Hello,

We run courses in self-driving for universities. We need a four-wheel mobile robot chassis that carries lidars and steers like a car, because the path planners that we teach assume it. We would take 200 a year and can pay about €5,500 each, without the sensors, computer and screen, which we supply.

It works indoors, in dusty labs and corridors. It must cross 10 mm cable covers, climb 8 degree ramps, carry 30 kg on top of its own equipment, and reach 2 m/s. We need four hours on a charge on level floors, from a 24 V battery that suits our 29.4 V chargers. The turning radius, at the middle of the rear axle, may be 1.1 m at most. For our shelves it has to stay within 700 mm long, 500 wide and 400 high, and under 35 kg, so that two people can lift it.

Students will drive it into walls. It must take 600 N straight on at either end, and 100 N near either end of its front edge, without staying bent. A stop button has to halt it even when the software hangs.

Our equipment:
- 3D lidar, 65 x 65 x 60 mm, four M3 on 36 x 48; clear view all round, from level upward
- 2D lidar, 76 mm across and 38 high, three M3 on a 52 mm circle; 180 degrees clear ahead, below knee height
- depth camera, 90 x 25 x 28 mm, two M3 45 apart, facing forward
- computer board, 100 x 79 mm, holes on 86 x 58
- 10 inch screen, 230 x 150 x 12 mm, VESA 75, readable from above

Students also bolt on M3 hardware of their own, and should not have to drill for it.

Please tell us what you would propose.

## Design

**What the ramp and the cable cover ask**

I plan on 30 kg for the robot and 30 kg of payload. On the 8 degree ramp, 60 kg pulls back with 60 × 9.81 × sin 8° = 82 N, and rolling at 2% adds 12 N. With 130 mm wheels and two of them driven, that is 94 × 0.065 / 2 = 3.1 N m each. At 2 m/s they turn at 294 rpm.

The cable cover is the harder case. A 65 mm radius meets a 10 mm edge at 32.2 degrees, so with half the weight on the front axle the rear wheels must push with 295 × tan 32.2° = 186 N, or 6 N m each for a moment, with a grip of 0.63. A 100 mm wheel would need 0.75. A 200 mm wheel would need 4.7 N m on the ramp. I stay at 130.

Two geared motors end to end would take some 300 mm across. They fit the width, but their gear play spoils the odometry. A hub motor of 4 N m rated and 10 N m peak covers both cases without a gearbox, so I put one in each rear wheel. The front wheels stay free, which saves two motors.

All four wheels share a solid tyre, one steel rim and one inner cover. The outer cover, the axle and the motor inside make the difference. The motor's 5 mm lead leaves through a 6.5 mm bore in its fixed axle, and two flats on that axle take the torque in a clamp. Sealed bearings and O-rings keep the dust out.

**Keeping four wheels on the floor**

Four wheels on a rigid frame rock on any uneven floor. A front beam on one pivot would cure that cheaply, but it passes a cable cover straight on to the lidars. I spring the front wheels separately and leave the rear axle rigid. The frame then settles on the floor, and no motor lead ever flexes.

Each side has two parallel 40 mm arms of 7075 and a small oil damper with an 8 N/mm spring. Payload at the deck's middle adds 300 × (478 − 267) / 440 / 2 = 72 N per front wheel, so it sinks about 8.5 mm of the 17 mm available.

Level arms would put the lower inner pivot 80 mm above the floor, 28 mm below the block that the brackets are screwed to. I let the arms hang at 55 degrees, which keeps the brackets short and the nose high. The price is that each wheel moves out by 40 × (cos 23° − cos 55°) = 14 mm at full bump, and that the empty robot is stiff over an edge.

**One servo, two front wheels**

Two servos could set any pair of angles, but then only software keeps the wheels in step. One servo and two tie rods do it mechanically, and cost less. At 30 degrees on the inner wheel the outer one stands at 22, where pure rolling would want 24.6, so the tyres scrub a little at full lock.

Turning the laden wheels at rest takes about 295 N × 0.7 grip × 21 mm = 4.3 N m at the kingpins, where 21 mm is my assumption for the lever at which the tyres rub. Near full lock the inner wheel's rod asks a fifth more of the servo, so 5.2 N m is enough even if that wheel takes it all. The servo gives 8 N m rated and 12 peak, and its clutch slips at 14.

If the horn sat on the servo's shaft, every kerb knock would bend that shaft. So the horn turns on its own 12 mm pin in a milled bridge, and a bar on the shaft lies in a slot of the horn and passes on torque. Two pins in the bridge stop it at 31.5 degrees. The tie rods slope like the arms, so that toe stays within about 0.8 degrees from empty to laden. At full bump I estimate 2.2, to be tested.

**A folded backbone**

At 200 a year, tools are dear: one casting die at an assumed €20,000 adds €100 to each robot of the first year. Aluminium profile needs no tools, but it has many joints that can slip. I choose laser-cut and folded sheet. A 4 mm steel hat section, 100 mm wide over its walls, runs from under the servo's rear end to the tail, and its walls run on to the nose. A 4 mm plate closes it. In aluminium the two would save some 4 kg, which the 35 kg limit doesn't ask for, and steel is cheaper.

The plate's tail is folded down 28 mm as the rear bumper. The front bumper is 4 mm S355, welded to a tray that also carries the 2D lidar.

The pieces that set wheel alignment are the hull, bulkhead, suspension brackets, rear cross plate and axle clamps. I ream their dowel holes while they are screwed together in a jig. This gives true axles from folded sheet, but the pieces of one frame stay a numbered set, and a spare has to be reamed in place.

Wheel parts, kingpins, posts and rods are turned. Knuckles, carriers, arms, horn and bridge are milled. Hull, plate and deck have their edges chamfered by milling, as they are long.

**Where everything sits**

The motor driver and brake resistor lie in the hull. Fuse blocks, converter, relay and hub lie along the plate's edges, under the deck. Eight posts carry the deck 47 mm above the plate. It is 3 mm aluminium, 300 x 535, with 3.5 mm slots for M3 hardware.

Computer, camera and 3D lidar form a stack at the front. A mast would let the lidar see over tall payloads, but the height limit leaves it only 75 mm. The battery lies in a box at the rear, under the screen.

Drives, servo and converter draw 25 + 4 + 2.2 = 31 A at most, behind a 40 A fuse. Most leads run in the hull or between plate and deck. Grommets line the deck's three main openings for them and the two holes for the motor leads, and the power plugs are keyed.

One contact of the stop button goes straight to the driver's quick-stop input, past computer and controller. The other drops a relay that cuts the power after 3 s. Down the ramp at rated torque, 123 + 12 − 82 = 53 N slows 60 kg from 2 m/s in 2.3 s; with 0.3 s to react that is 2.6 s. If the battery refuses the braking current, the resistor takes 31² / 3.3 = 290 W, and braking makes 123 × 2 = 246 W.

Tyres, motors, encoders, bearings, bushes, dampers, rod ends, servo, driver, battery and the other electrical units are bought; only the controller board is our own.

**Building and servicing it**

The hull gets its bulkhead, brackets and driver, then the plate and six posts. The front suspension follows, then the linkage from below and the servo from above. The rear axle goes on as one unit, and windows in the plate give a hand room to plug it in. Tray, electrical units, deck, stack and box come last. The battery comes out after the screen's two plugs, four lid screws, four strap screws and its own two plugs.

**Check against the brief**

- Length: met, 620 mm. Height: met, 325 mm. Width: met, 400 mm standing and 428 at full bump.
- Mass: planned at 30 kg, to be weighed.
- Payload: springs and drives are sized for it; the deck is to be load-tested. The equipment leaves little open deck, so a large load needs its own frame, which may block the lidar's view. This stays open: please tell us how large your loads are and where they must stand.
- Speed: met on new tyres, but with only 2% in hand; the motors' 300 rpm gives 2.04 m/s. Wear of 1.3 mm uses that up, so a higher motor speed has to be settled with the maker before release. Ramp: met, 3.1 of 4 N m.
- Cable covers: torque suffices, grip is to be tested. Laden, only about 8.5 mm of spring travel is left for the cover's 10, so the same test must show what knock the rubber buffers pass on to the lidars.
- Four hours: to be tested. 24 V × 17.5 Ah = 420 Wh allows 105 W on average, and your equipment takes about 41 W. The rear brakes will draw on the rest whenever the robot drives, so their coils need a reduced holding current, and they belong in that test. The 24 V pack suits your chargers.
- Turning radius: met, 0.86 to 0.98 m, depending on which front wheel is followed.
- 600 N: met by calculation, about 30 MPa against 355 in the front tray and 13 MPa against 235 in the rear lip. 100 N near the bumper's end: met, 183 MPa against 355. The bumper is 269 mm wide, so an obstacle further out hits a front wheel; whether arms, knuckle and tie rod take 100 N there unbent has yet to be calculated.
- Stop button: met on level floors, missed on ramps. There it stops the robot too, but the model has no holding brake yet, so the robot creeps downhill once the power is cut after 3 s. Before release each rear wheel must get a brake that a spring closes when the relay cuts the power, and that holds 4 N m, half as much again as the ramp's 82 × 0.065 / 2 = 2.7 N m, since the robot isn't weighed yet; until then, park it on level ground. Its place has to be worked out first: only 5 mm is free between a rear wheel's inner cover and the axle clamp, so the wheels must move out or the clamps become shorter. Its fixing to the frame, its coil's feed behind the relay and a release by hand are open too.
- Lidar views: met with nothing tall on the deck; the 2D lidar sees about 215 degrees. Your equipment's hole patterns, a screen that lies face up and the M3 fixings: met.
- Dust: the wheels are sealed, but computer and controller board lie open; to be tested.
- Price: not costed; quotes for 200 a year have to be set against your €5,500. Folded sheet, no dies, two driven wheels, one servo and shared wheel parts serve it.

The weakest piece is the suspension spring. It sees about 800 MPa at full bump, and I estimate a reserve of only 1.2 over 100,000 full strokes. That needs a test.

design.py (build123d, millimetres) builds the pieces and their assembly, and ends with product, the parts list, where each made piece names the folder of its shop programs. Its other words: bodies: what moves as one, the first standing still; joins: how the copies of a body hold; joints: a tree, each at 0 in the pose drawn; stops: copies that meet at the end of a range; loops: pins that close a linkage; rolls: how it runs on the floor; springs: their two ends; cables: drawn only; order: each copy with the way it comes from, and how far; show: about six seconds of the product at work; along: threaded on before the wire is fixed; carries: the load of its use; yearly: how many are made in a year; spec: the ratings, loads, sizes and flows of such a product; drives: what moves each axis; tools: tool points with their payload; tolerances: datums, sizes and fits that matter, by piece. Part 1 of 4:

FILE: design.py
import math

from build123d import *

# A car-like teaching robot. It faces -y, +x is its left side, and y = 0 is the deck's front edge.

LEFT, RIGHT = 1, -1
SIDES = (LEFT, RIGHT)
UP, DOWN, AHEAD, BACK = (0, 0, 1), (0, 0, -1), (0, -1, 0), (0, 1, 0)
CLEAR = {3: 3.4, 4: 4.5, 5: 5.5, 6: 6.6, 8: 8.2}  # clearance holes
CLINCH = {3: (4.2, 6.3, 1.5), 4: (5.4, 7.9, 2), 5: (6.4, 8.7, 2)}  # self-clinching nuts: hole, body and height
LEAD_IN, REAM_STOCK = 0.4, 0.1
EDGE_BREAK = 0.3  # milled on the cut edges of deck, chassis plate and hull, which are too long to tumble
BASE = (Align.CENTER, Align.CENTER, Align.MIN)
TOP = (Align.CENTER, Align.CENTER, Align.MAX)


def both(points):
    """The points, and their mirror images on the right side."""
    return [(s * x, y) for x, y in points for s in SIDES]


def shifted(points, x=0, y=0):
    return [(px + x, py + y) for px, py in points]


def sin(degrees):
    return math.sin(math.radians(degrees))


def cos(degrees):
    return math.cos(math.radians(degrees))


# ---------------------------------------------------------------- wheels (z along the axle, outward, from the tyre's middle)
WHEEL_R, TYRE_W = 65, 44
FRONT_Y, REAR_Y = 38, 478
FRONT_X, REAR_X = 143, 140
TREAD_GROOVE, SIPES = 4, 22
SIPE, SIPE_W, SIPE_DEPTH = ((8, 0), (13, 7), (18.5, 11)), 1.6, 2  # an arc: across the tread, and degrees round it
RIM_D, RIM_BORE, RIM_W = 98, 80, 38  # knurled under the tyre
TYRE_BORE, TYRE_LIP = 95.5, 102.6  # stretched onto the rim, and clear of the covers
COVER_D, COVER_T, DRUM_D, COVER_ROOM = 102, 3, 76, 70
COVER_SCREWS, COVER_PCD, COVER_THREAD = 6, 89, 7
SPIGOT_L, SPIGOT_D = 4.5, 79.95
SEAL_AT, SEAL_W, SEAL_D, SEAL_CORD = 16.7, 2, 77.6, 1.5  # groove for an O-ring 77.5 x 1.5
INNER_DRUM, INNER_BOSS, INNER_BOSS_D = 29, 31, 36
OUTER_DRUM, OUTER_BOSS, OUTER_BOSS_D = 34, 37, 32
INNER_BEARING, INNER_SEAT = (15, 32, 9, 20.4), 20  # 6002-2RS
OUTER_BEARING, OUTER_SEAT = (10, 26, 8, 15.1), 23  # 6000-2RS
SEAT_GRIP, JOURNAL_PLAY = 0.01, 0.01  # M7 and retaining compound for the outer rings, which turn and warm up; g6 for the inner ones
END_FLOAT = 0.2  # the covers never clamp the bearings against the axle's shoulders
AXLE_D, AXLE_THREAD = 18, 8
STUB_IN, STUB_SHOULDER, STUB_OUT = 51, 38, 57
STUB_SOCKET, STUB_SOCKET_L = 4, 5  # a hexagon key holds the axle while its nuts are turned
HUB_WASHERS, HUB_WASHER = 4, (8.4, 24, 2)  # ISO 7093 M8
MOTOR_AXLE_END, FLATS_TO, FLATS_AF = 80, 36, 12
AXLE_BORE, AXLE_BORE_TO = 6.5, 11
AXLE_COLLAR_D, AXLE_COLLAR = 21, (16, 18)
CABLE_SLOT, CABLE_SLOT_W = (-19.5, -2.5), 6
CLIP_GROOVE, CLIP_T, STATOR_GRIP = (17, 1.3), 1.2, 0.02  # DIN 471 18
MOTOR_LEAD_D, ENCODER_LEAD_R = 5, 17
ENCODER_RING, ENCODER_RECESS = (29, 39, 1.8), (39.03, 1.5)  # the recess is bored with the bearing's seat, and centres the ring
ENCODER_SEAT, ENCODER_FLAT = 14, 6.2  # the flat turns the board's lead toward the hole in the stator
KEY_W, KEY_SPAN, KEY_DEPTH = 5, (2, 14), 3  # DIN 6885 A 5 x 5 x 12
MOTOR_L, STATOR_D, SLOTS, POLES = 28, 70.6, 18, 20

# ---------------------------------------------------------------- front suspension and steering
KINGPIN_X = 100
PIVOT_X, UPPER_Z, PIVOT_GAP = 62, 129, 16
ARM_L, ARM_DROOP = 40, 55  # degrees below level, unladen; so steep an arm widens the track, and settles as the wheels roll
ARM_EXTENDED, ARM_BUMP = 58, 23  # the damper drawn out, and on its buffer
ARM_W, ARM_BAR, ARM_EYE, ARM_WEB, PRONG, FORK_R = 22, 6.5, 9, (9, 19), 4, 3.5
PIN_D, BUSH_D, BUSH_FLANGE = 4, 5.5, (8, 0.75)  # the flanges take the thrust
BUSH_GRIP, BUSH_PLAY = 0.05, 0.05  # a bush's bore closes by its grip, and is then this much over size
MILLED_PLAY, FOLDED_PLAY = 0.1, 0.25  # beside each flange, in an arm's fork and in the tower
TOWER_T = 3
TOWER_W = ARM_W + 2 * (BUSH_FLANGE[1] + FOLDED_PLAY + TOWER_T)
TOWER_Z0, TOWER_SCREWS_Z = 107, (116, 133)  # M6, on faces that are masked from the paint
TOWER_DOWELS, TOWER_DOWEL = both([(6, 124.5)]), (5, 16)  # through tower and hull into the bulkhead: they set the caster and take the wheel's twist
OUTER_X, OUTER_Z = PIVOT_X + ARM_L * cos(ARM_DROOP), UPPER_Z - ARM_L * sin(ARM_DROOP)
DAMPER_L, DAMPER_LEAN, DAMPER_D, EYE_W = 80, 9, 12, 5
DAMPER_X, DAMPER_Z = OUTER_X + DAMPER_L * sin(DAMPER_LEAN), OUTER_Z + DAMPER_L * cos(DAMPER_LEAN)
SPRING_D, SPRING_WIRE, SPRING_COILS, SPRING_SEAT, SPRING_L, SPRING_FREE = 18, 2.2, 7.5, 20.5, 45, 49  # 8 N/mm: the payload takes about half of the travel
COLLAR_D, COLLAR_T, COLLAR_PITCH = 19, 4, 1  # two knurled collars lock each other
DAMPER_FOOT, PISTON, PISTON_ROD = 45.5, (48.5, 51.5), 3.5
BUFFER_D, BUFFER_Z, BUFFER_L = 9, 22, 7.5  # a rubber buffer on the rod ends the travel
OVERTRAVEL = 1  # how much further it can be squeezed before the piston lands
EYE_BORE, SPACER_D, SPACER_BORE = 6, 5.96, 4.05  # one sleeve, bonded into the damper's upper eye
SPACER_L = TOWER_W - 2 * (TOWER_T + FOLDED_PLAY)
KINGPIN_BUSH, KINGPIN_FLANGE = (12, 14, 5), (18, 1)  # bore, outside and length; their middles are 20 apart
KNUCKLE_Z0, KNUCKLE_BRIDGE, KNUCKLE_Z1 = 55, 74, 83
KNUCKLE_LEG, KNUCKLE_HALF, KNUCKLE_NOSE = (4, 11), 12, 8.5
STEERING_ARM_X, STEERING_ARM_W, STEERING_ARM_Z = (-11, 5), 10, (48, 65)
CARRIER_H, CARRIER_X, CARRIER_R = 23, (-10.2, 11), 10
CARRIER_Z, CARRIER_BORE = KNUCKLE_Z1 + KINGPIN_FLANGE[1], KINGPIN_BUSH[1]
LUG_X, LUG_Z, LUG_W = -20, (75, CARRIER_Z + CARRIER_H), ARM_W - 2 * (PRONG + MILLED_PLAY + BUSH_FLANGE[1])
EYE_SLOT_W, EYE_SLOT_X, EYE_SLOT_Z, EYE_SLOT_R = 5.6, -9.4, 91, 2.1
KINGPIN_L = CARRIER_H + 2 * (KINGPIN_FLANGE[1] + MILLED_PLAY)
KINGPIN_AF, KINGPIN_HEAD, KINGPIN_THREAD, KINGPIN_PITCH = 14, 3, 8, 1
KINGPIN_TIP = KNUCKLE_Z1 - KNUCKLE_BRIDGE
# The tie rods slope like the arms: from empty to laden each wheel keeps its toe within 0.8 degrees.
ARM_BALL = (-12, 40, 48)  # from the kingpin: outward, back; and its height
SERVO_Y, HORN_Z = 98, 127
HORN_BALL = (18, -34)  # from the servo's shaft, level with the horn's top
HORN_T, HORN_HUB, HORN_NECK, HORN_NOSE = 15, 26, 16, (35, 12)
# The horn turns on a third kingpin in the steering bridge. The servo's bar lies in a slot of the horn, and gives it torque only
HORN_SLOT, SERVO_BAR = (6.05, 4.5), (6, 24, 5)
BRIDGE_Y, BRIDGE_Z, BRIDGE_SCREWS_Z = (-16, 24), HORN_Z - HORN_T - KINGPIN_FLANGE[1], 100  # from the servo's shaft; its top
BRIDGE_SCREWS_Y = (SERVO_Y - 6, SERVO_Y + 14)
BRIDGE_PLAY = 0.15  # at each end, so that the bridge slides in between the hull's folded walls; its screws then draw them in
STOP_PIN, STOP_PIN_R, STOP_PIN_DEPTH, HORN_STOP = (6, 20), 22, 12, 31.5  # two pins in the bridge stop the horn just past full lock
BALL_D, BALL_FOOT, BALL_HEAD, BALL_SCREW, BALL_THREAD = 10, 6.5, 7, 4, 8.5
BALL_SEAT = BALL_FOOT * sin(45)
ROD_D, ROD_END_L, ROD_GAP, ROD_THREAD = 4, 20, 12, 12
SERVO_BODY, SERVO_H, SERVO_DROP, SERVO_EAR = (36, -15, 50), 56, 11.5, 4
SERVO_HOLES = both([(10, -20), (10, 55)])  # 5 across: the screws are tightened once the horn has centred the servo
STEER, LOCK = 12, 30  # the left wheel as it stands, and the inner wheel at full lock; the outer one then stands at 22

# ---------------------------------------------------------------- frame
PLATE_Z, PLATE_T, PLATE_HALF = 144, 4, 102  # top face
PLATE_FRONT, PLATE_SHOULDER, FRAME_REAR = 20, (103, 125), 530
TAIL_Y, TAIL_H = 558, 28  # the plate's end is folded down as the rear bumper
WINDOWS, WINDOW_W = ((258, 316), (380, 514)), 68  # over the plugs in the hull
HULL_T, HULL_R, HULL_HALF, HULL_Z0, FLANGE_HALF = 4, 5, 50, 79, 88
HULL_Z1 = PLATE_Z - PLATE_T
HULL_NOSE, HULL_NOSE_Z, ROD_NOTCH, ROD_NOTCH_Z = -3, (108, 143), (56, 85), 124
FLANGE_SCREWS = both([(76, 244), (76, 518)])  # the posts' screws hold the plate too
BULKHEAD_W, BULKHEAD_Z0, BULKHEAD_THREAD = 26, 108, 11
BULKHEAD_SCREWS = both([(23, FRONT_Y - 7), (23, FRONT_Y + 7)])
CROSS_T, CROSS_W = 8, 72
CROSS_SCREWS = both([(26, REAR_Y - 24), (26, REAR_Y + 24)])
CROSS_DOWELS, AXLE_DOWEL = [(0, REAR_Y - 26), (0, REAR_Y + 26)], (4, 12)  # dowels set cross plate and clamps square to the hull
MOTOR_LEAD_HOLES, MOTOR_LEAD_HOLE = both([(15, REAR_Y)]), 24
CLAMP_L, CLAMP_W, CLAMP_H, CLAMP_SLOT, CLAMP_GAP, CLAMP_THREAD = 40, 42, 22, 15.04, 0.2, 10
CLAMP_X = REAR_X - FLATS_TO - CLAMP_L / 2
CLAMP_SCREWS = both([(12, -14.5), (12, 14.5)])  # 3 N m each
CLAMP_DOWELS, CLAMP_DOWEL_DEPTH = [(0, -14.5), (0, 14.5)], 6
# The frame's dowel holes are drilled and reamed through these pairs at once, screwed together in a jig; the pieces of one frame stay a numbered set
REAMED_TOGETHER = [("Shock tower", "Hull"), ("Shock tower", "Bulkhead"), ("Hull", "Bulkhead"), ("Hull", "Rear cross plate"), ("Rear cross plate", "Axle clamp")]
TRAY_T, TRAY_HALF, TRAY_REAR = 3, 47, 51
BUMPER_Y, BUMPER_T, BUMPER_H, BUMPER_KINK, BUMPER_WING, BUMPER_SWEEP = -62, 4, 17, 76, 59, 9
SCANNER_Y, SCANNER_D, SCANNER_H = -13, 76, 38
SCANNER_SCREWS = [(26 * sin(a), 26 * cos(a)) for a in (60, 180, 300)]  # in brass inserts

# ---------------------------------------------------------------- deck
DECK_W, DECK_L, DECK_T, DECK_R, DECK_Z = 300, 535, 3, 20, 194
EDGE_HOLES, EDGE_HOLE = both([(130, y) for y in (25, 90, 150, 210, 270)]), 20
FRONT_HOLES, FRONT_HOLE = [(x, 25) for x in (-80, 0, 80)], 25
SLOT_L, SLOT_W, SLOT_X, SLOT_Y, SLOT_FIELDS = 18, 3.5, 30, 29, (83, 209)
LONG_SLOTS = both([(i * SLOT_X, y + j * SLOT_Y) for y in SLOT_FIELDS for j in (-1, 0, 1) for i in (1, 2, 3)])
CROSS_SLOTS = both([(i * SLOT_X, y + j * SLOT_Y) for y in SLOT_FIELDS for j in (-0.5, 0.5) for i in (1.5, 2.5, 3.5)])
MID_POSTS = both([(76, 144)])
FRONT_POSTS, BOX_POSTS = both([(37.5, 59)]), both([(76, 362), (76, 496)])  # the front pair comes off with the deck
POSTS = FRONT_POSTS + MID_POSTS + BOX_POSTS
POST_AF, POST_L, POST_THREAD = 12, DECK_Z - DECK_T - PLATE_Z, 11
LEAD_SLOT_AT, LEAD_SLOT = (-3, 153), (88, 20)
BOARD_LEAD_HOLE, BOX_LEAD_HOLE, LEAD_HOLE = (-22, 312), (-52, 502), 28
CAMERA_CLIP, VIDEO_CLIP, SCREEN_CLIP, CLIP_DROP = (-75, 83), (96, 360), (112, 308), 5  # they hold the three leads that hang outside

# ---------------------------------------------------------------- sensor stack
STACK_W, STACK_L, STACK_T, STACK_R, STACK_Y = 102, 97, 3, 4, 68
STACK_POSTS, STACK_POST_L = both([(46.5, -44), (46.5, 44)]), 28
STACK_Z = DECK_Z + STACK_POST_L
COMPUTER_AT, COMPUTER_SIZE, COMPUTER_LIFT = (2, 4.5), (100, 79), 5
COMPUTER_SCREWS = both([(43, -31), (43, 27)])  # the carrier's holes, on 86 x 58
COMPUTER_Z = STACK_Z + STACK_T + COMPUTER_LIFT
PCB_T = 1.6
RAIL_SCREWS, LIDAR_POST_L, LIDAR_POST_STUD = both([(43, 0)]), 25, 6
RAIL_W, RAIL_T, RAIL_SINK = 10, 5, 6.8  # a rail on each pair of posts carries the lidar plate
RAIL_Z = COMPUTER_Z + PCB_T + LIDAR_POST_L
LIDAR_PLATE_Z = RAIL_Z + RAIL_T
LIDAR_Y, LIDAR_W = 5, 65
LIDAR_SCREWS, LIDAR_THREAD = both([(18, -24), (18, 24)]), 5  # Livox Mid-360, M3 on 36 x 48
PLATE_SLOTS, PLATE_SLOT = both([(x, y) for x in (39, 46) for y in (-17.5, 17.5)]), (25, 3)
PLATE_HOLES, PLATE_SKEW_SLOTS = both([(30, 40), (39, 44), (28, -38), (22, -44), (38, -44)]), ((38, 36, 45), (35, -34, -45))
BRACKET_SCREWS = [(-15, -38), (0, -40), (15, -38)]
BRACKET_T, BRACKET_W, BRACKET_REAR = 2.5, 60, 36
CAMERA_W, CAMERA_H, CAMERA_L, CAMERA_Y, CAMERA_Z = 90, 25, 28, 3, 261  # y: its back
CAMERA_SCREWS, CAMERA_SCREW_Z = (-22.5, 22.5), 268.5
LENSES = ((-25, 13), (0, 8), (11, 9), (25, 13))  # x, diameter
# The computer's sockets: x, height above its board, and the plug's nose
DC, HDMI, USB_A, USB_C, RJ45 = (5.5, 5.5), (14, 4.5), (12, 4.5), (8.3, 2.5), (11.7, 8)
PORTS = {"supply": (-35, 6, DC), "screen": (-21, 4, HDMI), "camera": (-4, 4, USB_A), "hub": (-4, 12.5, USB_A), "controller": (11.5, 4, USB_A), "lidar": (27.5, 7, RJ45)}
PORT_Y = STACK_Y + COMPUTER_AT[1] + COMPUTER_SIZE[1] / 2
NOSE, NOSE_GRIP = 6, 0.04  # how far a plug goes in, and how far it spreads the socket's springs

# ---------------------------------------------------------------- controller board and antennas
BOARD_W, BOARD_L, BOARD_R, BOARD_Y, BOARD_LIFT = 96, 84, 3, 208, 15
BOARD_SCREWS, BOARD_HOLE = both([(24, -35), (24, 22)]), 3.2
BOARD_TOP = DECK_Z + BOARD_LIFT + PCB_T
BOARD_USB_C, BOARD_USB_A, BOARD_HARNESS = (9, 33), -13, -24
HARNESS_PINS, HARNESS_PITCH = ("+12V", "GND", "SERVO", "GND", "STOP", "GND", "CANH", "CANL"), 2.5  # a pair for each lead
HARNESS_PIN_1 = BOARD_HARNESS + (len(HARNESS_PINS) - 1) * HARNESS_PITCH / 2  # the others follow toward -x
SHIELD_LEGS, SHIELD_LEG = [(BOARD_W / 2 - 10.3, BOARD_USB_A + s * 6.57) for s in SIDES], 2.3  # of the USB-A socket
ANTENNAS, ANTENNA_D, ANTENNA_L = (((64.7, 132), 6), ((78, 131), 15.5)), 10, 112  # root, and degrees off straight ahead
TIE_Y, TIE_X = SLOT_FIELDS[0] + SLOT_Y, (2 * SLOT_X, 3 * SLOT_X)

# ---------------------------------------------------------------- rear box, battery and screen
BOX_W, BOX_L, BOX_H, BOX_T, BOX_Y, BOX_LIP, BOX_SEAM = 258, 186, 50, 2, 433, 17, 0.5
LID_SCREWS = both([(89, -83), (89, 83)])
VENTS, VENT_PITCH, VENT, VENT_LEAN = 13, 13, (32, 3), 55
PANEL_Z = 25
JACK_X, FUSE_X, SWITCH_X = 92, 40, -14  # in the rear wall
STOP_Y, STOP_PROUD, PANEL_DEPTH = 503, 20, 32  # the stop button is in the right wall, inside the deck's edge
JACK_D, FUSE_D, SWITCH_HOLE, STOP_D = 8, 16, (28, 22), 16
BLADE, BLADE_DEPTH, RECEPTACLE = (9.5, 1.2, 8), 18, (11.5, 5, 12)  # flat terminals on both sides of fuse holder and switch
FUSE_TAIL, SWITCH_TAIL = 14, 11  # across the roots of their terminals
BATTERY, BATTERY_Y = (200, 112, 38), 424
PAD, PAD_SQUEEZED = (190, 60, 3), 2
STRAP_T, STRAP_FOOT, STRAP_SCREWS = 2, 122, both([(113, -18), (113, 18)])
STRAP_PLAY, TAB_W, TAB_H = 0.5, 110, 28  # two tabs stop the pack fore and aft
SCREEN, SCREEN_Y, SCREEN_GLASS = (230, 150, 12), 434, (212, 138, 1)
SCREEN_SCREWS = both([(37.5, -37.5), (37.5, 37.5)])  # VESA 75, in brass inserts
SCREEN_PORTS = ((-26, HDMI), (-54, USB_C))
SCREEN_Z = DECK_Z + BOX_H + BOX_T

# ---------------------------------------------------------------- power units and their sockets
# Noses of the keyed plugs: 24 V for the drives, 24 V for a branch, 12 V, signals, the 3D lidar, a hub motor, the controller
POWER, BRANCH, LOW, SIGNAL, LIDAR_LEAD, MOTOR_PLUG, HARNESS = (15.5, 8), (10, 5), (7, 5), (9, 4), (14, 8), (18, 8), (20, 5)
KEYED = (POWER, BRANCH, LOW, SIGNAL, LIDAR_LEAD, MOTOR_PLUG)
POLE = 4  # from a power plug's middle to each of its two cores
PLUS, MINUS = -1, 1  # in every power plug, plus lies at the square end and minus at the keyed one
# In the hull, screwed on from below: centre, then width, length and height
DRIVER, DRIVER_SCREWS = ((0, 366), (76, 150, 31)), both([(26, -68), (26, 68)])
RESISTOR, RESISTOR_SCREWS = ((0, 236), (48, 98, 26)), both([(17, -35), (17, 35)])
HULL_UNIT_SCREWS = shifted(DRIVER_SCREWS, *DRIVER[0]) + shifted(RESISTOR_SCREWS, *RESISTOR[0])
# Along the chassis plate's edges, sockets inward and fuses outward: side, y, then length, depth and height, and the sockets from front to rear
UNITS = {
    "Branch fuse block": (RIGHT, 196, (64, 28, 20), {"computer": LOW, "junction": LOW, "hub": LOW, "controller": LOW, "in": LOW}),
    "Converter": (RIGHT, 302, (56, 44, 24), {"out": LOW, "in": BRANCH}),
    "Fuse block": (RIGHT, 422, (72, 28, 20), {"converter": BRANCH, "servo": BRANCH, "drives": POWER, "in": POWER}),
    "Lidar junction": (LEFT, 200, (54, 28, 20), {"network": RJ45, "lidar": LIDAR_LEAD, "supply": LOW}),
    "USB hub": (LEFT, 302, (80, 26, 16), {"scanner": USB_A, "computer": USB_C, "supply": LOW, "controller": USB_A, "screen": USB_A}),
    "Stop relay": (LEFT, 429, (96, 30, 22), {"state": SIGNAL, "servo out": BRANCH, "servo in": BRANCH, "drives in": POWER, "drives out": POWER, "button": SIGNAL}),
}
EAR_L, EAR_T, UNIT_EDGE, UNIT_SOCKET_Z = 9, 2.5, 2, 10


def unit_at(name):
    """The sockets face the unit's own +y."""
    s, y, (_, depth, _), _ = UNITS[name]
    return Pos(s * (PLATE_HALF - UNIT_EDGE - depth / 2), y, PLATE_Z) * Rot(0, 0, s * 90)


def ear_screws(name):
    return [(s * (UNITS[name][2][0] + EAR_L) / 2, 0) for s in SIDES]


PLATE_UNIT_SCREWS = [tuple((unit_at(name) * Pos(*at)).position)[:2] for name in UNITS for at in ear_screws(name)]


def facing(at, way, x=None):
    """A place whose z points the given way."""
    return Location(Plane(at, x_dir=x, z_dir=way))


def socket_row(name):
    s, _, (length, depth, _), noses = UNITS[name]
    widths = [nose[0] for nose in noses.values()]
    gap = (length - sum(widths)) / len(widths)
    middles = [sum(widths[:k]) + width / 2 + (k + 0.5) * gap - length / 2 for k, width in enumerate(widths)]
    return {label: (nose, facing((s * middle, depth / 2, UNIT_SOCKET_Z), BACK, (1, 0, 0))) for (label, nose), middle in zip(noses.items(), middles)}


# Each socket's nose, and its mouth in the unit's own axes
SOCKETS = {
    **{name: socket_row(name) for name in UNITS},
    "Motor driver": {**{label: (nose, Pos(x, y, DRIVER[1][2])) for label, nose, x, y in (("supply", POWER, 0, 40), ("CAN", SIGNAL, -18, 26), ("stop", SIGNAL, -18, 56), ("resistor", BRANCH, 0, -62))},
                     **{side: (MOTOR_PLUG, facing((x, DRIVER[1][1] / 2, 22), BACK, (1, 0, 0))) for side, (x, _) in zip(("left", "right"), MOTOR_LEAD_HOLES)}},
    "Brake resistor": {"in": (BRANCH, Pos(0, 38, RESISTOR[1][2]))},
    "Servo": {label: (nose, facing((s * SERVO_BODY[0] / 2, 30, 20), (s, 0, 0), BACK)) for label, nose, s in (("supply", BRANCH, LEFT), ("pulse", SIGNAL, RIGHT))},
    "Plane lidar": {"USB": (SIGNAL, facing((0, SCANNER_D / 2, 6), BACK, (1, 0, 0)))},
    "Battery": {label: (nose, facing((x, BATTERY[1] / 2, PANEL_Z - BOX_T - PAD_SQUEEZED + z), BACK, UP)) for label, nose, x, z in (("main", POWER, 76, POLE), ("charge", BRANCH, JACK_X, 0))},
    "Stop button": {"contacts": (SIGNAL, facing((0, 0, -PANEL_DEPTH), DOWN, (1, 0, 0)))},
}


# ---------------------------------------------------------------- the linkage as it stands
def arm_ball(s, steer):
    return Vector(s * ARM_BALL[0], *ARM_BALL[1:]).rotate(Axis.Z, steer) + Vector(s * KINGPIN_X, FRONT_Y, 0)


def horn_ball(s, horn):
    return Vector(s * HORN_BALL[0], HORN_BALL[1], HORN_Z).rotate(Axis.Z, horn) + Vector(0, SERVO_Y, 0)


ROD_L = (arm_ball(LEFT, 0) - horn_ball(LEFT, 0)).length


def closing_angle(length, low=-34.0, high=34.0):
    """The angle at which the two balls are a tie rod's length apart."""
    for _ in range(50):
        middle = (low + high) / 2
        low, high = (middle, high) if (length(middle) > ROD_L) == (length(low) > ROD_L) else (low, middle)
    return low


HORN, HORN_LOCK = (closing_angle(lambda a: (arm_ball(LEFT, steer) - horn_ball(LEFT, a)).length) for steer in (STEER, LOCK))
STEERED = {LEFT: STEER, RIGHT: closing_angle(lambda a: (arm_ball(RIGHT, a) - horn_ball(RIGHT, HORN)).length)}


def damper_length(droop):
    return math.hypot(DAMPER_X - PIVOT_X - ARM_L * cos(droop), DAMPER_Z - UPPER_Z + ARM_L * sin(droop))


REBOUND, COMPRESSION = damper_length(ARM_EXTENDED) - DAMPER_L, DAMPER_L - damper_length(ARM_BUMP)


# ================================================================ sketches that several pieces use
def section(points, plane=Plane.XZ):
    with BuildSketch(plane) as sketch:
        Polygon(*points, align=None)
    return sketch.sketch


def rounded(corners, plane=Plane.XY):
    """An outline through (x, y) and (x, y, radius) corners."""
    with BuildSketch(plane) as sketch:
        Polygon(*(c[:2] for c in corners), align=None)
        for x, y, radius in (c for c in corners if len(c) == 3):
            fillet(sketch.vertices().sort_by_distance((x, y, 0))[0], radius)
    return sketch.sketch


def folded(middle, thickness, radius, plane=Plane.XZ):
    """The section of a sheet that is folded along the given middle line."""
    points = [Vector(*p) for p in middle]
    normals = [(b - a).normalized().rotate(Axis.Z, 90) for a, b in zip(points, points[1:])]
    faces = []
    for way in (1, -1):
        corners = [tuple(points[0] + normals[0] * way * thickness / 2)[:2]]
        for point, before, after in zip(points[1:], normals, normals[1:]):
            inside = way * before.cross(after).Z > 0
            corners.append((*tuple(point + (before + after) * (way * thickness / 2 / (1 + before.dot(after))))[:2], radius if inside else radius + thickness))
        faces.append(corners + [tuple(points[-1] + normals[-1] * way * thickness / 2)[:2]])
    return rounded(faces[0] + faces[1][::-1], plane)


def circles(points, diameter, plane=Plane.XY):
    with BuildSketch(plane) as sketch:
        with Locations(*points):
            Circle(diameter / 2)
    return sketch.sketch


def tapped(at, way, d, depth, pitch=None):
    """The section of a blind hole: the thread at its major diameter, then the tap drill and its point."""
    pitch = pitch or PITCH[d]
    core, bottom = (d - pitch) / 2, depth + 3 * pitch
    return section([(0, 0), (d / 2, 0), (d / 2, depth), (core, depth), (core, bottom), (0, bottom + 0.6 * core)], Plane(at, z_dir=way) * Location(Plane.XZ))


def reamed(at, way, d, depth):
    """The section of a blind hole for a dowel: reamed so deep, then the drill and its point."""
    core, bottom = (d - REAM_STOCK) / 2, depth + 1
    return section([(0, 0), (d / 2, 0), (d / 2, depth), (core, depth), (core, bottom), (0, bottom + 0.6 * core)], Plane(at, z_dir=way) * Location(Plane.XZ))


def lead_in(at, way, d):
    """The section of the chamfer at a hole's mouth."""
    return section([(0, 0), (d / 2 + LEAD_IN, 0), (d / 2 - LEAD_IN, 2 * LEAD_IN), (0, 2 * LEAD_IN)], Plane(at, z_dir=way) * Location(Plane.XZ))


PITCH = {3: 0.5, 4: 0.7, 5: 0.8, 6: 1, 8: 1.25}


def thread(start, way, d, length, male=False, pitch=None):
    return {"male": male, "d": d, "pitch": pitch or PITCH[d], "from": list(start), "to": list(Vector(start) + Vector(way).normalized() * length)}


# ================================================================ frame
def make_chassis_plate():
    """Closes the hull, carries the power units, and ends in the rear bumper; z = 0 is its underside."""
    tail = TAIL_Y - PLATE_T / 2
    with BuildPart() as plate:
        left = [(HULL_HALF, PLATE_FRONT, 3), (HULL_HALF, PLATE_SHOULDER[0], 10), (PLATE_HALF, PLATE_SHOULDER[1], 10), (PLATE_HALF, FRAME_REAR)]
        with BuildSketch():
            add(rounded(left + [(-x, *rest) for x, *rest in reversed(left)]))
            with Locations((0, SERVO_Y + (SERVO_BODY[1] + SERVO_BODY[2]) / 2)):
                RectangleRounded(SERVO_BODY[0] + 1.5, SERVO_BODY[2] - SERVO_BODY[1] + 1.5, 2, mode=Mode.SUBTRACT)
            for front, rear in WINDOWS:
                with Locations((0, (front + rear) / 2)):
                    RectangleRounded(WINDOW_W, rear - front, 8, mode=Mode.SUBTRACT)
            for points, d in ((POSTS, CLEAR[4]), (FLANGE_SCREWS + BULKHEAD_SCREWS, CLEAR[5]), (shifted(SERVO_HOLES, y=SERVO_Y), 4), (PLATE_UNIT_SCREWS, 3)):
                add(circles(points, d), mode=Mode.SUBTRACT)
        extrude(amount=PLATE_T)
        extrude(folded([(FRAME_REAR, PLATE_T / 2), (tail, PLATE_T / 2), (tail, PLATE_T - TAIL_H)], PLATE_T, HULL_R, Plane.YZ), PLATE_HALF, both=True)
        fillet(plate.edges().filter_by(Axis.Y).group_by(Axis.Z)[0], 5)
    return plate.part


def make_hull():
    """A hat section whose walls run on forward to carry the steering bridge and the shock towers; z = 0 is its underside."""
    wall, flange, front = HULL_HALF - HULL_T / 2, HULL_Z1 - HULL_Z0 - HULL_T / 2, PLATE_SHOULDER[1]
    bend = HULL_R + HULL_T
    nose = [(front, HULL_Z0 + bend + 2), (ROD_NOTCH[1], HULL_Z0 + bend + 2, 5), (ROD_NOTCH[1], ROD_NOTCH_Z, 4), (ROD_NOTCH[0], ROD_NOTCH_Z, 5), (ROD_NOTCH[0] - 3, HULL_NOSE_Z[0], 3),
            (HULL_NOSE, HULL_NOSE_Z[0] + 6, 2), (HULL_NOSE, HULL_NOSE_Z[1], 2), (PLATE_FRONT - 2, HULL_NOSE_Z[1], 1), (PLATE_FRONT - 2, HULL_Z1, 1), (front - HULL_T, HULL_Z1, 2),
            (front - HULL_T, HULL_Z1 - bend - 2), (front, HULL_Z1 - bend - 2)]
    with BuildPart() as hull:
        hat = [(-FLANGE_HALF, flange), (-wall, flange), (-wall, HULL_T / 2), (wall, HULL_T / 2), (wall, flange), (FLANGE_HALF, flange)]
        extrude(folded(hat, HULL_T, HULL_R, Plane.XZ.offset(-front)), FRAME_REAR - front, dir=BACK)
        for s in SIDES:
            extrude(rounded(nose, Plane((s * wall, 0, -HULL_Z0), (0, 1, 0), (1, 0, 0))), HULL_T / 2, both=True)
        for points, d in (([(FRONT_Y, z) for z in TOWER_SCREWS_Z], CLEAR[6]), (shifted(TOWER_DOWELS, FRONT_Y), TOWER_DOWEL[0]), ([(y, BRIDGE_SCREWS_Z) for y in BRIDGE_SCREWS_Y], CLEAR[5])):
            extrude(circles(shifted(points, y=-HULL_Z0), d, Plane.YZ), HULL_HALF, both=True, mode=Mode.SUBTRACT)
        for points, d in ((MID_POSTS + BOX_POSTS + HULL_UNIT_SCREWS, CLEAR[4]), (FLANGE_SCREWS, CLINCH[5][0]), (CROSS_SCREWS, CLEAR[5]), (CROSS_DOWELS, AXLE_DOWEL[0]), (MOTOR_LEAD_HOLES, MOTOR_LEAD_HOLE)):
            extrude(circles(points, d), HULL_Z1, mode=Mode.SUBTRACT)
    return hull.part


BULKHEAD_L, BULKHEAD_H = 2 * (HULL_HALF - HULL_T), HULL_Z1 - BULKHEAD_Z0
BULKHEAD_HOLES = [((x, y - FRONT_Y, BULKHEAD_H), DOWN, 5) for x, y in BULKHEAD_SCREWS] + [((s * BULKHEAD_L / 2, 0, z - BULKHEAD_Z0), (-s, 0, 0), 6) for s in SIDES for z in TOWER_SCREWS_Z]
BULKHEAD_DOWELS = [((s * BULKHEAD_L / 2, y, z - BULKHEAD_Z0), (-s, 0, 0)) for s in SIDES for y, z in TOWER_DOWELS]
BULKHEAD_DOWEL_DEPTH = TOWER_DOWEL[1] - HULL_T - TOWER_T


def bulkhead_outline():
    with BuildSketch() as outline:
        RectangleRounded(BULKHEAD_L, BULKHEAD_W, 2)
    return outline.sketch


def make_bulkhead():
    with BuildPart() as bulkhead:
        extrude(bulkhead_outline(), BULKHEAD_H)
        for at, way, d in BULKHEAD_HOLES:
            revolve(tapped(at, way, d, BULKHEAD_THREAD), Axis(at, way), mode=Mode.SUBTRACT)
        for at, way in BULKHEAD_DOWELS:
            revolve(reamed(at, way, TOWER_DOWEL[0], BULKHEAD_DOWEL_DEPTH), Axis(at, way), mode=Mode.SUBTRACT)
    return bulkhead.part


def make_rear_cross_plate():
    with BuildPart() as plate:
        with BuildSketch():
            RectangleRounded(2 * (REAR_X - FLATS_TO), CROSS_W, 6)
            for points, d in ((CROSS_SCREWS, 5), (CROSS_DOWELS, AXLE_DOWEL[0]), (MOTOR_LEAD_HOLES, MOTOR_LEAD_HOLE)):
                add(circles(shifted(points, y=-REAR_Y), d), mode=Mode.SUBTRACT)
            for points, d in ((CLAMP_SCREWS, CLEAR[5]), (CLAMP_DOWELS, AXLE_DOWEL[0])):
                add(circles(both(shifted(points, x=CLAMP_X)), d), mode=Mode.SUBTRACT)
        extrude(amount=CROSS_T)
    return plate.part


def clamp_outline():
    with BuildSketch() as outline:
        RectangleRounded(CLAMP_L, CLAMP_W, 3)
    return outline.sketch


def make_axle_clamp():
    """Presses the axle's upper flat against the cross plate; z = 0 is its top."""
    with BuildPart() as clamp:
        extrude(clamp_outline(), -CLAMP_H)
        Box(CLAMP_L, CLAMP_SLOT, FLATS_AF - CLAMP_GAP, align=TOP, mode=Mode.SUBTRACT)
        chamfer([edge for edge in clamp.edges().filter_by(Axis.X).group_by(Axis.Z)[-1] if abs(edge.center().Y) < CLAMP_SLOT], LEAD_IN)
        for at in CLAMP_SCREWS:
            revolve(tapped(at, DOWN, 5, CLAMP_THREAD), Axis(at, DOWN), mode=Mode.SUBTRACT)
        for at in CLAMP_DOWELS:
            revolve(reamed(at, DOWN, AXLE_DOWEL[0], CLAMP_DOWEL_DEPTH), Axis(at, DOWN), mode=Mode.SUBTRACT)
    return clamp.part


def make_bumper_tray():
    """Carries the 2D lidar, and the bumper on its front edge."""
    front = BUMPER_Y + BUMPER_T
    with BuildPart() as tray:
        with BuildSketch():
            add(rounded([(-TRAY_HALF, front), (TRAY_HALF, front), (TRAY_HALF, TRAY_REAR, 3), (-TRAY_HALF, TRAY_REAR, 3)]))
            add(circles(BULKHEAD_SCREWS, CLEAR[5]), mode=Mode.SUBTRACT)
            add(circles(shifted(SCANNER_SCREWS, y=SCANNER_Y), CLEAR[3]), mode=Mode.SUBTRACT)
        extrude(amount=TRAY_T)
    return tray.part


def make_bumper():
    """z = 0 is its upper edge, which is level with the tray."""
    middle = BUMPER_Y + BUMPER_T / 2
    tip = (BUMPER_KINK + BUMPER_WING * cos(BUMPER_SWEEP), middle + BUMPER_WING * sin(BUMPER_SWEEP))
    with BuildPart() as bumper:
        extrude(folded([(-tip[0], tip[1]), (-BUMPER_KINK, middle), (BUMPER_KINK, middle), tip], BUMPER_T, BUMPER_T, Plane.XY), BUMPER_H, dir=DOWN)
        fillet([e for e in bumper.edges() if abs(e.length - BUMPER_T) < 0.01 and abs(e.center().X) > BUMPER_KINK + BUMPER_WING / 2], 5)
    return bumper.part


def post_section(d, length):
    return [(0, 0), (d / 2 - LEAD_IN, 0), (d / 2, LEAD_IN), (d / 2, length - LEAD_IN), (d / 2 - LEAD_IN, length), (0, length)]


def make_deck_post():
    with BuildPart() as post:
        with BuildSketch():
            RegularPolygon(POST_AF / 2, 6, major_radius=False)
        extrude(amount=POST_L)
        for at, way in (((0, 0, 0), UP), ((0, 0, POST_L), DOWN)):
            revolve(tapped(at, way, 4, POST_THREAD), Axis.Z, mode=Mode.SUBTRACT)
    return post.part


def make_deck():
    with BuildPart() as deck:
        with BuildSketch():
            RectangleRounded(DECK_W, DECK_L, DECK_R, align=(Align.CENTER, Align.MIN))
            with Locations(*LONG_SLOTS):
                SlotOverall(SLOT_L, SLOT_W, rotation=90, mode=Mode.SUBTRACT)
            with Locations(*CROSS_SLOTS):
                SlotOverall(SLOT_L, SLOT_W, mode=Mode.SUBTRACT)
            with Locations(LEAD_SLOT_AT):
                SlotOverall(*LEAD_SLOT, mode=Mode.SUBTRACT)
            for points, d in ((EDGE_HOLES, EDGE_HOLE), (FRONT_HOLES, FRONT_HOLE), ((BOARD_LEAD_HOLE, BOX_LEAD_HOLE), LEAD_HOLE), (POSTS, CLEAR[4]),
                              (shifted(STRAP_SCREWS, y=BATTERY_Y), CLINCH[4][0]), (shifted(STACK_POSTS, y=STACK_Y) + shifted(BOARD_SCREWS, y=BOARD_Y), CLEAR[3])):
                add(circles(points, d), mode=Mode.SUBTRACT)
        extrude(amount=DECK_T)
    return deck.part


# ================================================================ front suspension and steering
TOWER_PINS = [(x - HULL_HALF, z - TOWER_Z0) for x, z in ((PIVOT_X, UPPER_Z), (PIVOT_X, UPPER_Z - PIVOT_GAP), (DAMPER_X, DAMPER_Z))]
TOWER_MOUTHS = [((x, s * TOWER_W / 2, z), (0, -s, 0)) for s in SIDES for x, z in TOWER_PINS]


def tower_channel():
    """The tower as folded. Its back lies on the hull's wall (x = 0); z = 0 is its lower edge."""
    (pivot, _), _, (eye_x, eye_z) = TOWER_PINS
    back, cheek = HULL_Z1 - TOWER_Z0, TOWER_W / 2 - TOWER_T / 2
    outline = [(0, 0), (pivot + 8, 0, 5), (pivot + 10, back - 3, 12), (eye_x + 6, eye_z - 4, 5), (eye_x + 6, eye_z + 6, 5.5), (eye_x - 5, eye_z + 6, 5), (3 * TOWER_T, back, 3), (0, back)]
    with BuildPart() as tower:
        extrude(folded([(eye_x + 10, -cheek), (TOWER_T / 2, -cheek), (TOWER_T / 2, cheek), (eye_x + 10, cheek)], TOWER_T, TOWER_T, Plane.XY), eye_z + 10, dir=UP)
        extrude(rounded(outline, Plane.XZ), TOWER_W, both=True, mode=Mode.INTERSECT)
    return tower.part


def make_shock_tower():
    with BuildPart() as tower:
        add(tower_channel())
        extrude(circles(TOWER_PINS, PIN_D, Plane.XZ), TOWER_W, both=True, mode=Mode.SUBTRACT)
        for points, d in (([(0, z) for z in TOWER_SCREWS_Z], CLEAR[6]), (TOWER_DOWELS, TOWER_DOWEL[0])):
            extrude(circles(shifted(points, y=-TOWER_Z0), d, Plane.YZ), TOWER_T, mode=Mode.SUBTRACT)
        for at, way in TOWER_MOUTHS:
            revolve(lead_in(at, way, PIN_D), Axis(at, way), mode=Mode.SUBTRACT)
    return tower.part


def arm_outline():
    with BuildSketch() as outline:
        with Locations((ARM_L / 2, 0)):
            Rectangle(ARM_L, ARM_BAR)
        with Locations((0, 0), (ARM_L, 0)):
            Circle(ARM_EYE / 2)
        fillet([v for v in outline.vertices() if abs(abs(v.Y) - ARM_BAR / 2) < 0.01], 6)
    return outline.sketch


def make_suspension_arm():
    """An H in plan: bushed on the tower's bolt at x = 0, and forked round the carrier at its other end."""
    with BuildPart() as arm:
        extrude(arm_outline(), ARM_W / 2, both=True)
        with BuildSketch(Plane.XZ):
            with Locations((ARM_WEB[0] - ARM_L / 2, 0), (ARM_WEB[1] + ARM_L / 2, 0)):
                RectangleRounded(ARM_L, ARM_W - 2 * PRONG, FORK_R)
        extrude(amount=ARM_EYE, both=True, mode=Mode.SUBTRACT)
        extrude(circles([(0, 0)], BUSH_D), ARM_W, both=True, mode=Mode.SUBTRACT)
        extrude(circles([(ARM_L, 0)], PIN_D), ARM_W, both=True, mode=Mode.SUBTRACT)
        chamfer([edge for face in arm.faces().filter_by(Axis.Z) if abs(face.center().Z) > ARM_W / 2 - 0.01 for wire in face.inner_wires() for edge in wire.edges()], LEAD_IN)
    return arm.part


CARRIER_PINS = [(OUTER_X - KINGPIN_X, OUTER_Z - k * PIVOT_GAP - CARRIER_Z) for k in (0, 1)]


def carrier_outline():
    return rounded([(LUG_X, ARM_W / 2), (CARRIER_X[1], ARM_W / 2, CARRIER_R), (CARRIER_X[1], -ARM_W / 2, CARRIER_R), (LUG_X, -ARM_W / 2)])


def make_carrier():
    """Hangs on both arms and holds the kingpin's bushes; z = 0 is the barrel's underside."""
    with BuildPart() as carrier:
        with BuildSketch(Plane.XY.offset(LUG_Z[0] - CARRIER_Z)):
            add(carrier_outline())
            Circle(CARRIER_BORE / 2, mode=Mode.SUBTRACT)
        extrude(amount=LUG_Z[1] - LUG_Z[0])
        with Locations((CARRIER_X[0], 0, 0)):
            Box(2 * ARM_W, 2 * ARM_W, CARRIER_H, align=(Align.MIN, Align.CENTER, Align.MAX), mode=Mode.SUBTRACT)
        with Locations(*[(CARRIER_X[0], s * (LUG_W + ARM_W) / 2, 0) for s in SIDES]):
            Box(ARM_W, ARM_W, 4 * CARRIER_H, align=(Align.MAX, Align.CENTER, Align.CENTER), mode=Mode.SUBTRACT)
        with BuildSketch(Plane.XY.offset(EYE_SLOT_Z - CARRIER_Z)):
            with Locations((EYE_SLOT_X, 0)):
                RectangleRounded(ARM_W, EYE_SLOT_W, EYE_SLOT_R, align=(Align.MAX, Align.CENTER))
        extrude(amount=CARRIER_H, mode=Mode.SUBTRACT)
        extrude(circles(CARRIER_PINS, BUSH_D, Plane.XZ), ARM_W, both=True, mode=Mode.SUBTRACT)
        mouths = [((0, 0, 0), UP, CARRIER_BORE), ((0, 0, CARRIER_H), DOWN, CARRIER_BORE), *(((x, s * LUG_W / 2, z), (0, -s, 0), BUSH_D) for x, z in CARRIER_PINS for s in SIDES)]
        for at, way, d in mouths:
            revolve(lead_in(at, way, d), Axis(at, way), mode=Mode.SUBTRACT)
    return carrier.part


def knuckle_outline(s):
    (inner, outer), (x0, x1), y0, y1 = KNUCKLE_LEG, STEERING_ARM_X, ARM_BALL[1] - STEERING_ARM_W / 2, ARM_BALL[1] + STEERING_ARM_W / 2
    corners = [(-KNUCKLE_NOSE, -KNUCKLE_NOSE + 1, 6), (inner - 1, -KNUCKLE_HALF, 3), (outer, -KNUCKLE_HALF, 1), (outer, KNUCKLE_HALF + 6, 10), (x1, y1, 2), (x0, y1, 1), (x0, y0, 1),
               (inner - 3, y0, 5.5), (inner - 1, KNUCKLE_HALF, 5.5), (-KNUCKLE_NOSE, KNUCKLE_NOSE - 1, 6)]
    return rounded([(s * x, y, r) for x, y, r in corners][::s])


def knuckle_ball_hole(s):
    return (s * (ARM_BALL[0] + BALL_SEAT), ARM_BALL[1], ARM_BALL[2] + BALL_SEAT - WHEEL_R), (s, 0, 1)


KNUCKLE_STEP, KNUCKLE_SHOULDER = KNUCKLE_HALF + 4, KNUCKLE_HALF + 8  # behind the nut's room, and where the steering arm steps down
KNUCKLE_BEVEL = ARM_BALL[0] + ARM_BALL[2] + 2 * BALL_SEAT - STEERING_ARM_Z[0] - STEERING_ARM_X[0]

def knuckle(s):
    """Stub axle's leg, kingpin's bridge and steering arm in one; the origin is where kingpin and axle cross."""
    bottom, top, x0 = STEERING_ARM_Z[0] - WHEEL_R, KNUCKLE_Z1 - WHEEL_R, STEERING_ARM_X[0]
    with BuildPart() as part:
        with BuildSketch(Plane.XY.offset(bottom)):
            add(knuckle_outline(s))
        extrude(amount=top - bottom)
        with Locations((0, KNUCKLE_SHOULDER, STEERING_ARM_Z[1] - WHEEL_R)):
            Box(50, 50, 30, align=(Align.CENTER, Align.MIN, Align.MIN), mode=Mode.SUBTRACT)
        with Locations((0, KNUCKLE_HALF - 2, KNUCKLE_Z0 - WHEEL_R)):
            Box(50, 50, 30, align=(Align.CENTER, Align.MAX, Align.MAX), mode=Mode.SUBTRACT)
        with BuildSketch(Plane.XY.offset(bottom)):
            with Locations((s * (KNUCKLE_LEG[0] - 15), KNUCKLE_STEP - 20)):
                RectangleRounded(30, 40, 5.5)
        extrude(amount=KNUCKLE_BRIDGE - STEERING_ARM_Z[0], mode=Mode.SUBTRACT)
        bevel = [(s * (x0 - 1), bottom - 1), (s * (x0 + KNUCKLE_BEVEL + 1), bottom - 1), (s * (x0 - 1), bottom + KNUCKLE_BEVEL + 1)]
        extrude(section(bevel, Plane.XZ.offset(-ARM_BALL[1])), STEERING_ARM_W, both=True, mode=Mode.SUBTRACT)
        extrude(circles([(0, 0)], CLEAR[AXLE_THREAD], Plane.YZ), KNUCKLE_LEG[1], both=True, mode=Mode.SUBTRACT)
        extrude(circles([(0, 0)], KINGPIN_THREAD), top, mode=Mode.SUBTRACT)
        for at, way, d in (((s * KNUCKLE_LEG[1], 0, 0), (-s, 0, 0), CLEAR[AXLE_THREAD]), ((0, 0, top), DOWN, KINGPIN_THREAD)):
            revolve(lead_in(at, way, d), Axis(at, way), mode=Mode.SUBTRACT)
        at, way = knuckle_ball_hole(s)
        revolve(tapped(at, way, BALL_SCREW, BALL_THREAD), Axis(at, way), mode=Mode.SUBTRACT)
    return part.part


def make_left_knuckle():
    return knuckle(LEFT)


def make_right_knuckle():
    return knuckle(RIGHT)


KINGPIN_D, KINGPIN_RELIEF, KINGPIN_FACE = KINGPIN_BUSH[0] - 0.02, (6.5, 1.6), 0.4
KINGPIN_SHANK = [(KINGPIN_THREAD / 2 - 0.6, -KINGPIN_TIP), (KINGPIN_THREAD / 2, 0.6 - KINGPIN_TIP), (KINGPIN_THREAD / 2, 0), (KINGPIN_D / 2 - 0.3, 0), (KINGPIN_D / 2, 0.3),
                 (KINGPIN_D / 2, KINGPIN_L), (KINGPIN_AF / 2 - 0.1, KINGPIN_L), (KINGPIN_AF / 2 - 0.1, KINGPIN_L + KINGPIN_FACE)]


def make_kingpin():
    """Screwed down on its shoulder, z = 0, which spreads the wheel's moment over the knuckle."""
    with BuildPart() as pin:
        revolve(section([(0, -KINGPIN_TIP), *KINGPIN_SHANK, (0, KINGPIN_L + KINGPIN_FACE)]), Axis.Z)
        with BuildSketch(Plane.XY.offset(KINGPIN_L + KINGPIN_FACE)):
            RegularPolygon(KINGPIN_AF / 2, 6, major_radius=False)
        extrude(amount=KINGPIN_HEAD - KINGPIN_FACE)
        with BuildSketch():
            Circle(KINGPIN_THREAD / 2 + 0.1)
            Circle(KINGPIN_RELIEF[0] / 2, mode=Mode.SUBTRACT)
        extrude(amount=-KINGPIN_RELIEF[1], mode=Mode.SUBTRACT)
    return pin.part


def ring_section(bore, d, length, edge=LEAD_IN):
    return [(bore / 2, 0), (d / 2 - edge, 0), (d / 2, edge), (d / 2, length - edge), (d / 2 - edge, length), (bore / 2, length)]


def turned(points):
    with BuildPart() as part:
        revolve(section(points), Axis.Z)
    return part.part


def tube(bore, d, length):
    return turned([(bore / 2, 0), (d / 2, 0), (d / 2, length), (bore / 2, length)])


def make_damper_spacer():
    return turned(ring_section(SPACER_BORE, SPACER_D, SPACER_L))


def make_spring_collar():
    return turned(ring_section(DAMPER_D, COLLAR_D, COLLAR_T))


def make_spring():
    return tube(SPRING_D - 2 * SPRING_WIRE, SPRING_D, SPRING_L)


def make_damper_body():
    """The damper's pieces stand on its lower eye, z = 0."""
    floor, ceiling, r, gland = PISTON[0] - REBOUND, PISTON[1] + COMPRESSION + OVERTRAVEL, DAMPER_D / 2, PISTON_ROD / 2 + 0.03
    with BuildPart() as body:
        revolve(section([(gland, DAMPER_FOOT), (r - 1, DAMPER_FOOT), (r, DAMPER_FOOT + 1), (r, DAMPER_L - 7), (r - 1, DAMPER_L - 6), (0, DAMPER_L - 6), (0, ceiling), (r - 1, ceiling), (r - 1, floor),
                         (gland, floor)]), Axis.Z)
        with BuildSketch(Plane.XZ):
            with Locations((0, DAMPER_L - 2)):
                SlotCenterToCenter(4, 9.4, rotation=90)
            with Locations((0, DAMPER_L)):
                Circle(EYE_BORE / 2, mode=Mode.SUBTRACT)
        extrude(amount=EYE_W / 2, both=True)
    return body.part


def make_damper_rod():
    guide, piston, r = SPRING_D / 2 - SPRING_WIRE - 0.2, DAMPER_D / 2 - 1.04, PISTON_ROD / 2
    with BuildPart() as rod:
        revolve(section([(0, SPRING_SEAT - 3), (3, SPRING_SEAT - 3), (SPRING_D / 2, SPRING_SEAT - 1.5), (SPRING_D / 2, SPRING_SEAT), (guide, SPRING_SEAT), (guide, BUFFER_Z), (r, BUFFER_Z),
                         (r, PISTON[0]), (piston, PISTON[0]), (piston, PISTON[1]), (0, PISTON[1])]), Axis.Z)
        with BuildSketch(Plane.XZ):
            Circle(4)
            Rectangle(5, SPRING_SEAT - 1, align=(Align.CENTER, Align.MIN))
            Circle(PIN_D / 2 + 0.02, mode=Mode.SUBTRACT)
        extrude(amount=EYE_W / 2, both=True)
    return rod.part


def make_damper_buffer():
    return turned([(PISTON_ROD / 2, BUFFER_Z), (BUFFER_D / 2, BUFFER_Z), (BUFFER_D / 2, BUFFER_Z + BUFFER_L - 4), (BUFFER_D / 2 - 1.2, BUFFER_Z + BUFFER_L), (PISTON_ROD / 2, BUFFER_Z + BUFFER_L)])


HORN_HOLES = [((s * (HORN_BALL[0] - BALL_SEAT), HORN_BALL[1], -BALL_SEAT), (-s, 0, -1)) for s in SIDES]
HORN_BEVEL = HORN_NOSE[0] / 2 - HORN_BALL[0] + 2 * BALL_SEAT


def horn_outline():
    with BuildSketch() as outline:
        Circle(HORN_HUB / 2)
        Rectangle(HORN_NECK, -HORN_BALL[1], align=(Align.CENTER, Align.MAX))
        with Locations((0, HORN_BALL[1])):
            RectangleRounded(*HORN_NOSE, 1)
        fillet([v for v in outline.vertices() if abs(abs(v.X) - HORN_NECK / 2) < 0.01], 3.5)
    return outline.sketch


def make_steering_horn():
    """z = 0 is its top. The servo's bar lies across its hub, and the tie rods' balls stand on the two bevels of its nose."""
    with BuildPart() as horn:
        extrude(horn_outline(), HORN_T, dir=DOWN)
        edge = HORN_NOSE[0] / 2
        for s in SIDES:
            extrude(section([(s * (edge - HORN_BEVEL), 0), (s * (edge + 1), 0), (s * (edge + 1), -HORN_BEVEL - 1)], Plane.XZ.offset(-HORN_BALL[1])), HORN_NOSE[1], both=True, mode=Mode.SUBTRACT)
        Box(2 * HORN_HUB, *HORN_SLOT, align=TOP, mode=Mode.SUBTRACT)
        Cylinder(KINGPIN_THREAD / 2, HORN_T, align=TOP, mode=Mode.SUBTRACT)
        revolve(lead_in((0, 0, -HORN_T), UP, KINGPIN_THREAD), Axis.Z, mode=Mode.SUBTRACT)
        for at, way in HORN_HOLES:
            revolve(tapped(at, way, BALL_SCREW, BALL_THREAD), Axis(at, way), mode=Mode.SUBTRACT)
    return horn.part


STOP_PIN_ANGLE = HORN_STOP + math.degrees(math.asin((HORN_NECK + STOP_PIN[0]) / 2 / STOP_PIN_R))
STOP_PINS = both([(STOP_PIN_R * sin(STOP_PIN_ANGLE), -STOP_PIN_R * cos(STOP_PIN_ANGLE))])
BRIDGE_L = BULKHEAD_L - 2 * BRIDGE_PLAY
BRIDGE_HOLES = [((s * BRIDGE_L / 2, y - SERVO_Y, BRIDGE_SCREWS_Z - BRIDGE_Z), (-s, 0, 0)) for s in SIDES for y in BRIDGE_SCREWS_Y]


def bridge_outline():
    with BuildSketch() as outline:
        with Locations((0, sum(BRIDGE_Y) / 2)):
            RectangleRounded(BRIDGE_L, BRIDGE_Y[1] - BRIDGE_Y[0], 6)
    return outline.sketch


def make_steering_bridge():
    """Spans the hull's walls, and holds the horn's bushes and stop pins; z = 0 is its top."""
    with BuildPart() as bridge:
        extrude(bridge_outline(), -CARRIER_H)
        Cylinder(CARRIER_BORE / 2, CARRIER_H, align=TOP, mode=Mode.SUBTRACT)
        for at, way in (((0, 0, 0), DOWN), ((0, 0, -CARRIER_H), UP)):
            revolve(lead_in(at, way, CARRIER_BORE), Axis.Z, mode=Mode.SUBTRACT)
        for at in STOP_PINS:
            revolve(reamed(at, DOWN, STOP_PIN[0], STOP_PIN_DEPTH), Axis(at, DOWN), mode=Mode.SUBTRACT)
        for at, way in BRIDGE_HOLES:
            revolve(tapped(at, way, 5, BULKHEAD_THREAD), Axis(at, way), mode=Mode.SUBTRACT)
    return bridge.part


TIE_ROD_L = round(ROD_L - 2 * ROD_GAP)


def make_tie_rod():
    return turned(post_section(ROD_D, TIE_ROD_L))


def make_rod_end():
    """The ball's centre is the origin, and the rod comes from +x."""
    with BuildPart() as end:
        Cylinder(7, 3.8)
        revolve(section([(6, 0), (6, 1.9), (8.5, 2.1), (12, 3.2), (ROD_END_L, 3.5), (ROD_END_L, ROD_D / 2), (ROD_GAP - 1.5, ROD_D / 2), (ROD_GAP - 1.5, 0)], Plane.XY), Axis.X)
        Sphere(BALL_D / 2 + 0.04, mode=Mode.SUBTRACT)
    return end.part


def make_rod_ball():
    with BuildPart() as ball:
        Sphere(BALL_D / 2)
        revolve(section([(0, -BALL_FOOT), (4.3, -BALL_FOOT), (4.3, 0.5 - BALL_FOOT), (2.9, -4.6), (2.9, BALL_HEAD), (0, BALL_HEAD)]), Axis.Z)
        Cylinder(BALL_SCREW / 2 + 0.05, 3 * BALL_D, mode=Mode.SUBTRACT)
    return ball.part


def make_servo():
    """Hangs shaft down; z = 0 is the underside of its ears."""
    width, front, rear = SERVO_BODY
    with BuildPart() as servo:
        with BuildSketch(Plane.XY.offset(-SERVO_DROP)):
            with Locations((0, (front + rear) / 2)):
                RectangleRounded(width, rear - front, 3)
        extrude(amount=SERVO_H)
        with BuildSketch():
            with Locations((0, (front + rear) / 2)):
                RectangleRounded(width, rear - front + 18, 3)
            add(circles(SERVO_HOLES, 5), mode=Mode.SUBTRACT)
        extrude(amount=SERVO_EAR)
        with Locations((0, 0, -SERVO_DROP)):
            Cylinder(6.03, 10, align=BASE, mode=Mode.SUBTRACT)
        add(socket_rooms("Servo"), mode=Mode.SUBTRACT)
    return servo.part


def make_servo_output():
    """A 12 mm steel shaft with a straight bar across its end."""
    width, length, height = SERVO_BAR
    top = HORN_Z + 1 - PLATE_Z
    with BuildPart() as output:
        with Locations((0, 0, top)):
            Box(length, width, height, align=TOP)
        chamfer(output.edges().filter_by(Axis.X).group_by(Axis.Z)[0], 0.8)
        revolve(section([(0, top), (8, top), (8, -SERVO_DROP - 0.1), (6, -SERVO_DROP - 0.1), (6, 9.9 - SERVO_DROP), (0, 9.9 - SERVO_DROP)]), Axis.Z)
    return output.part
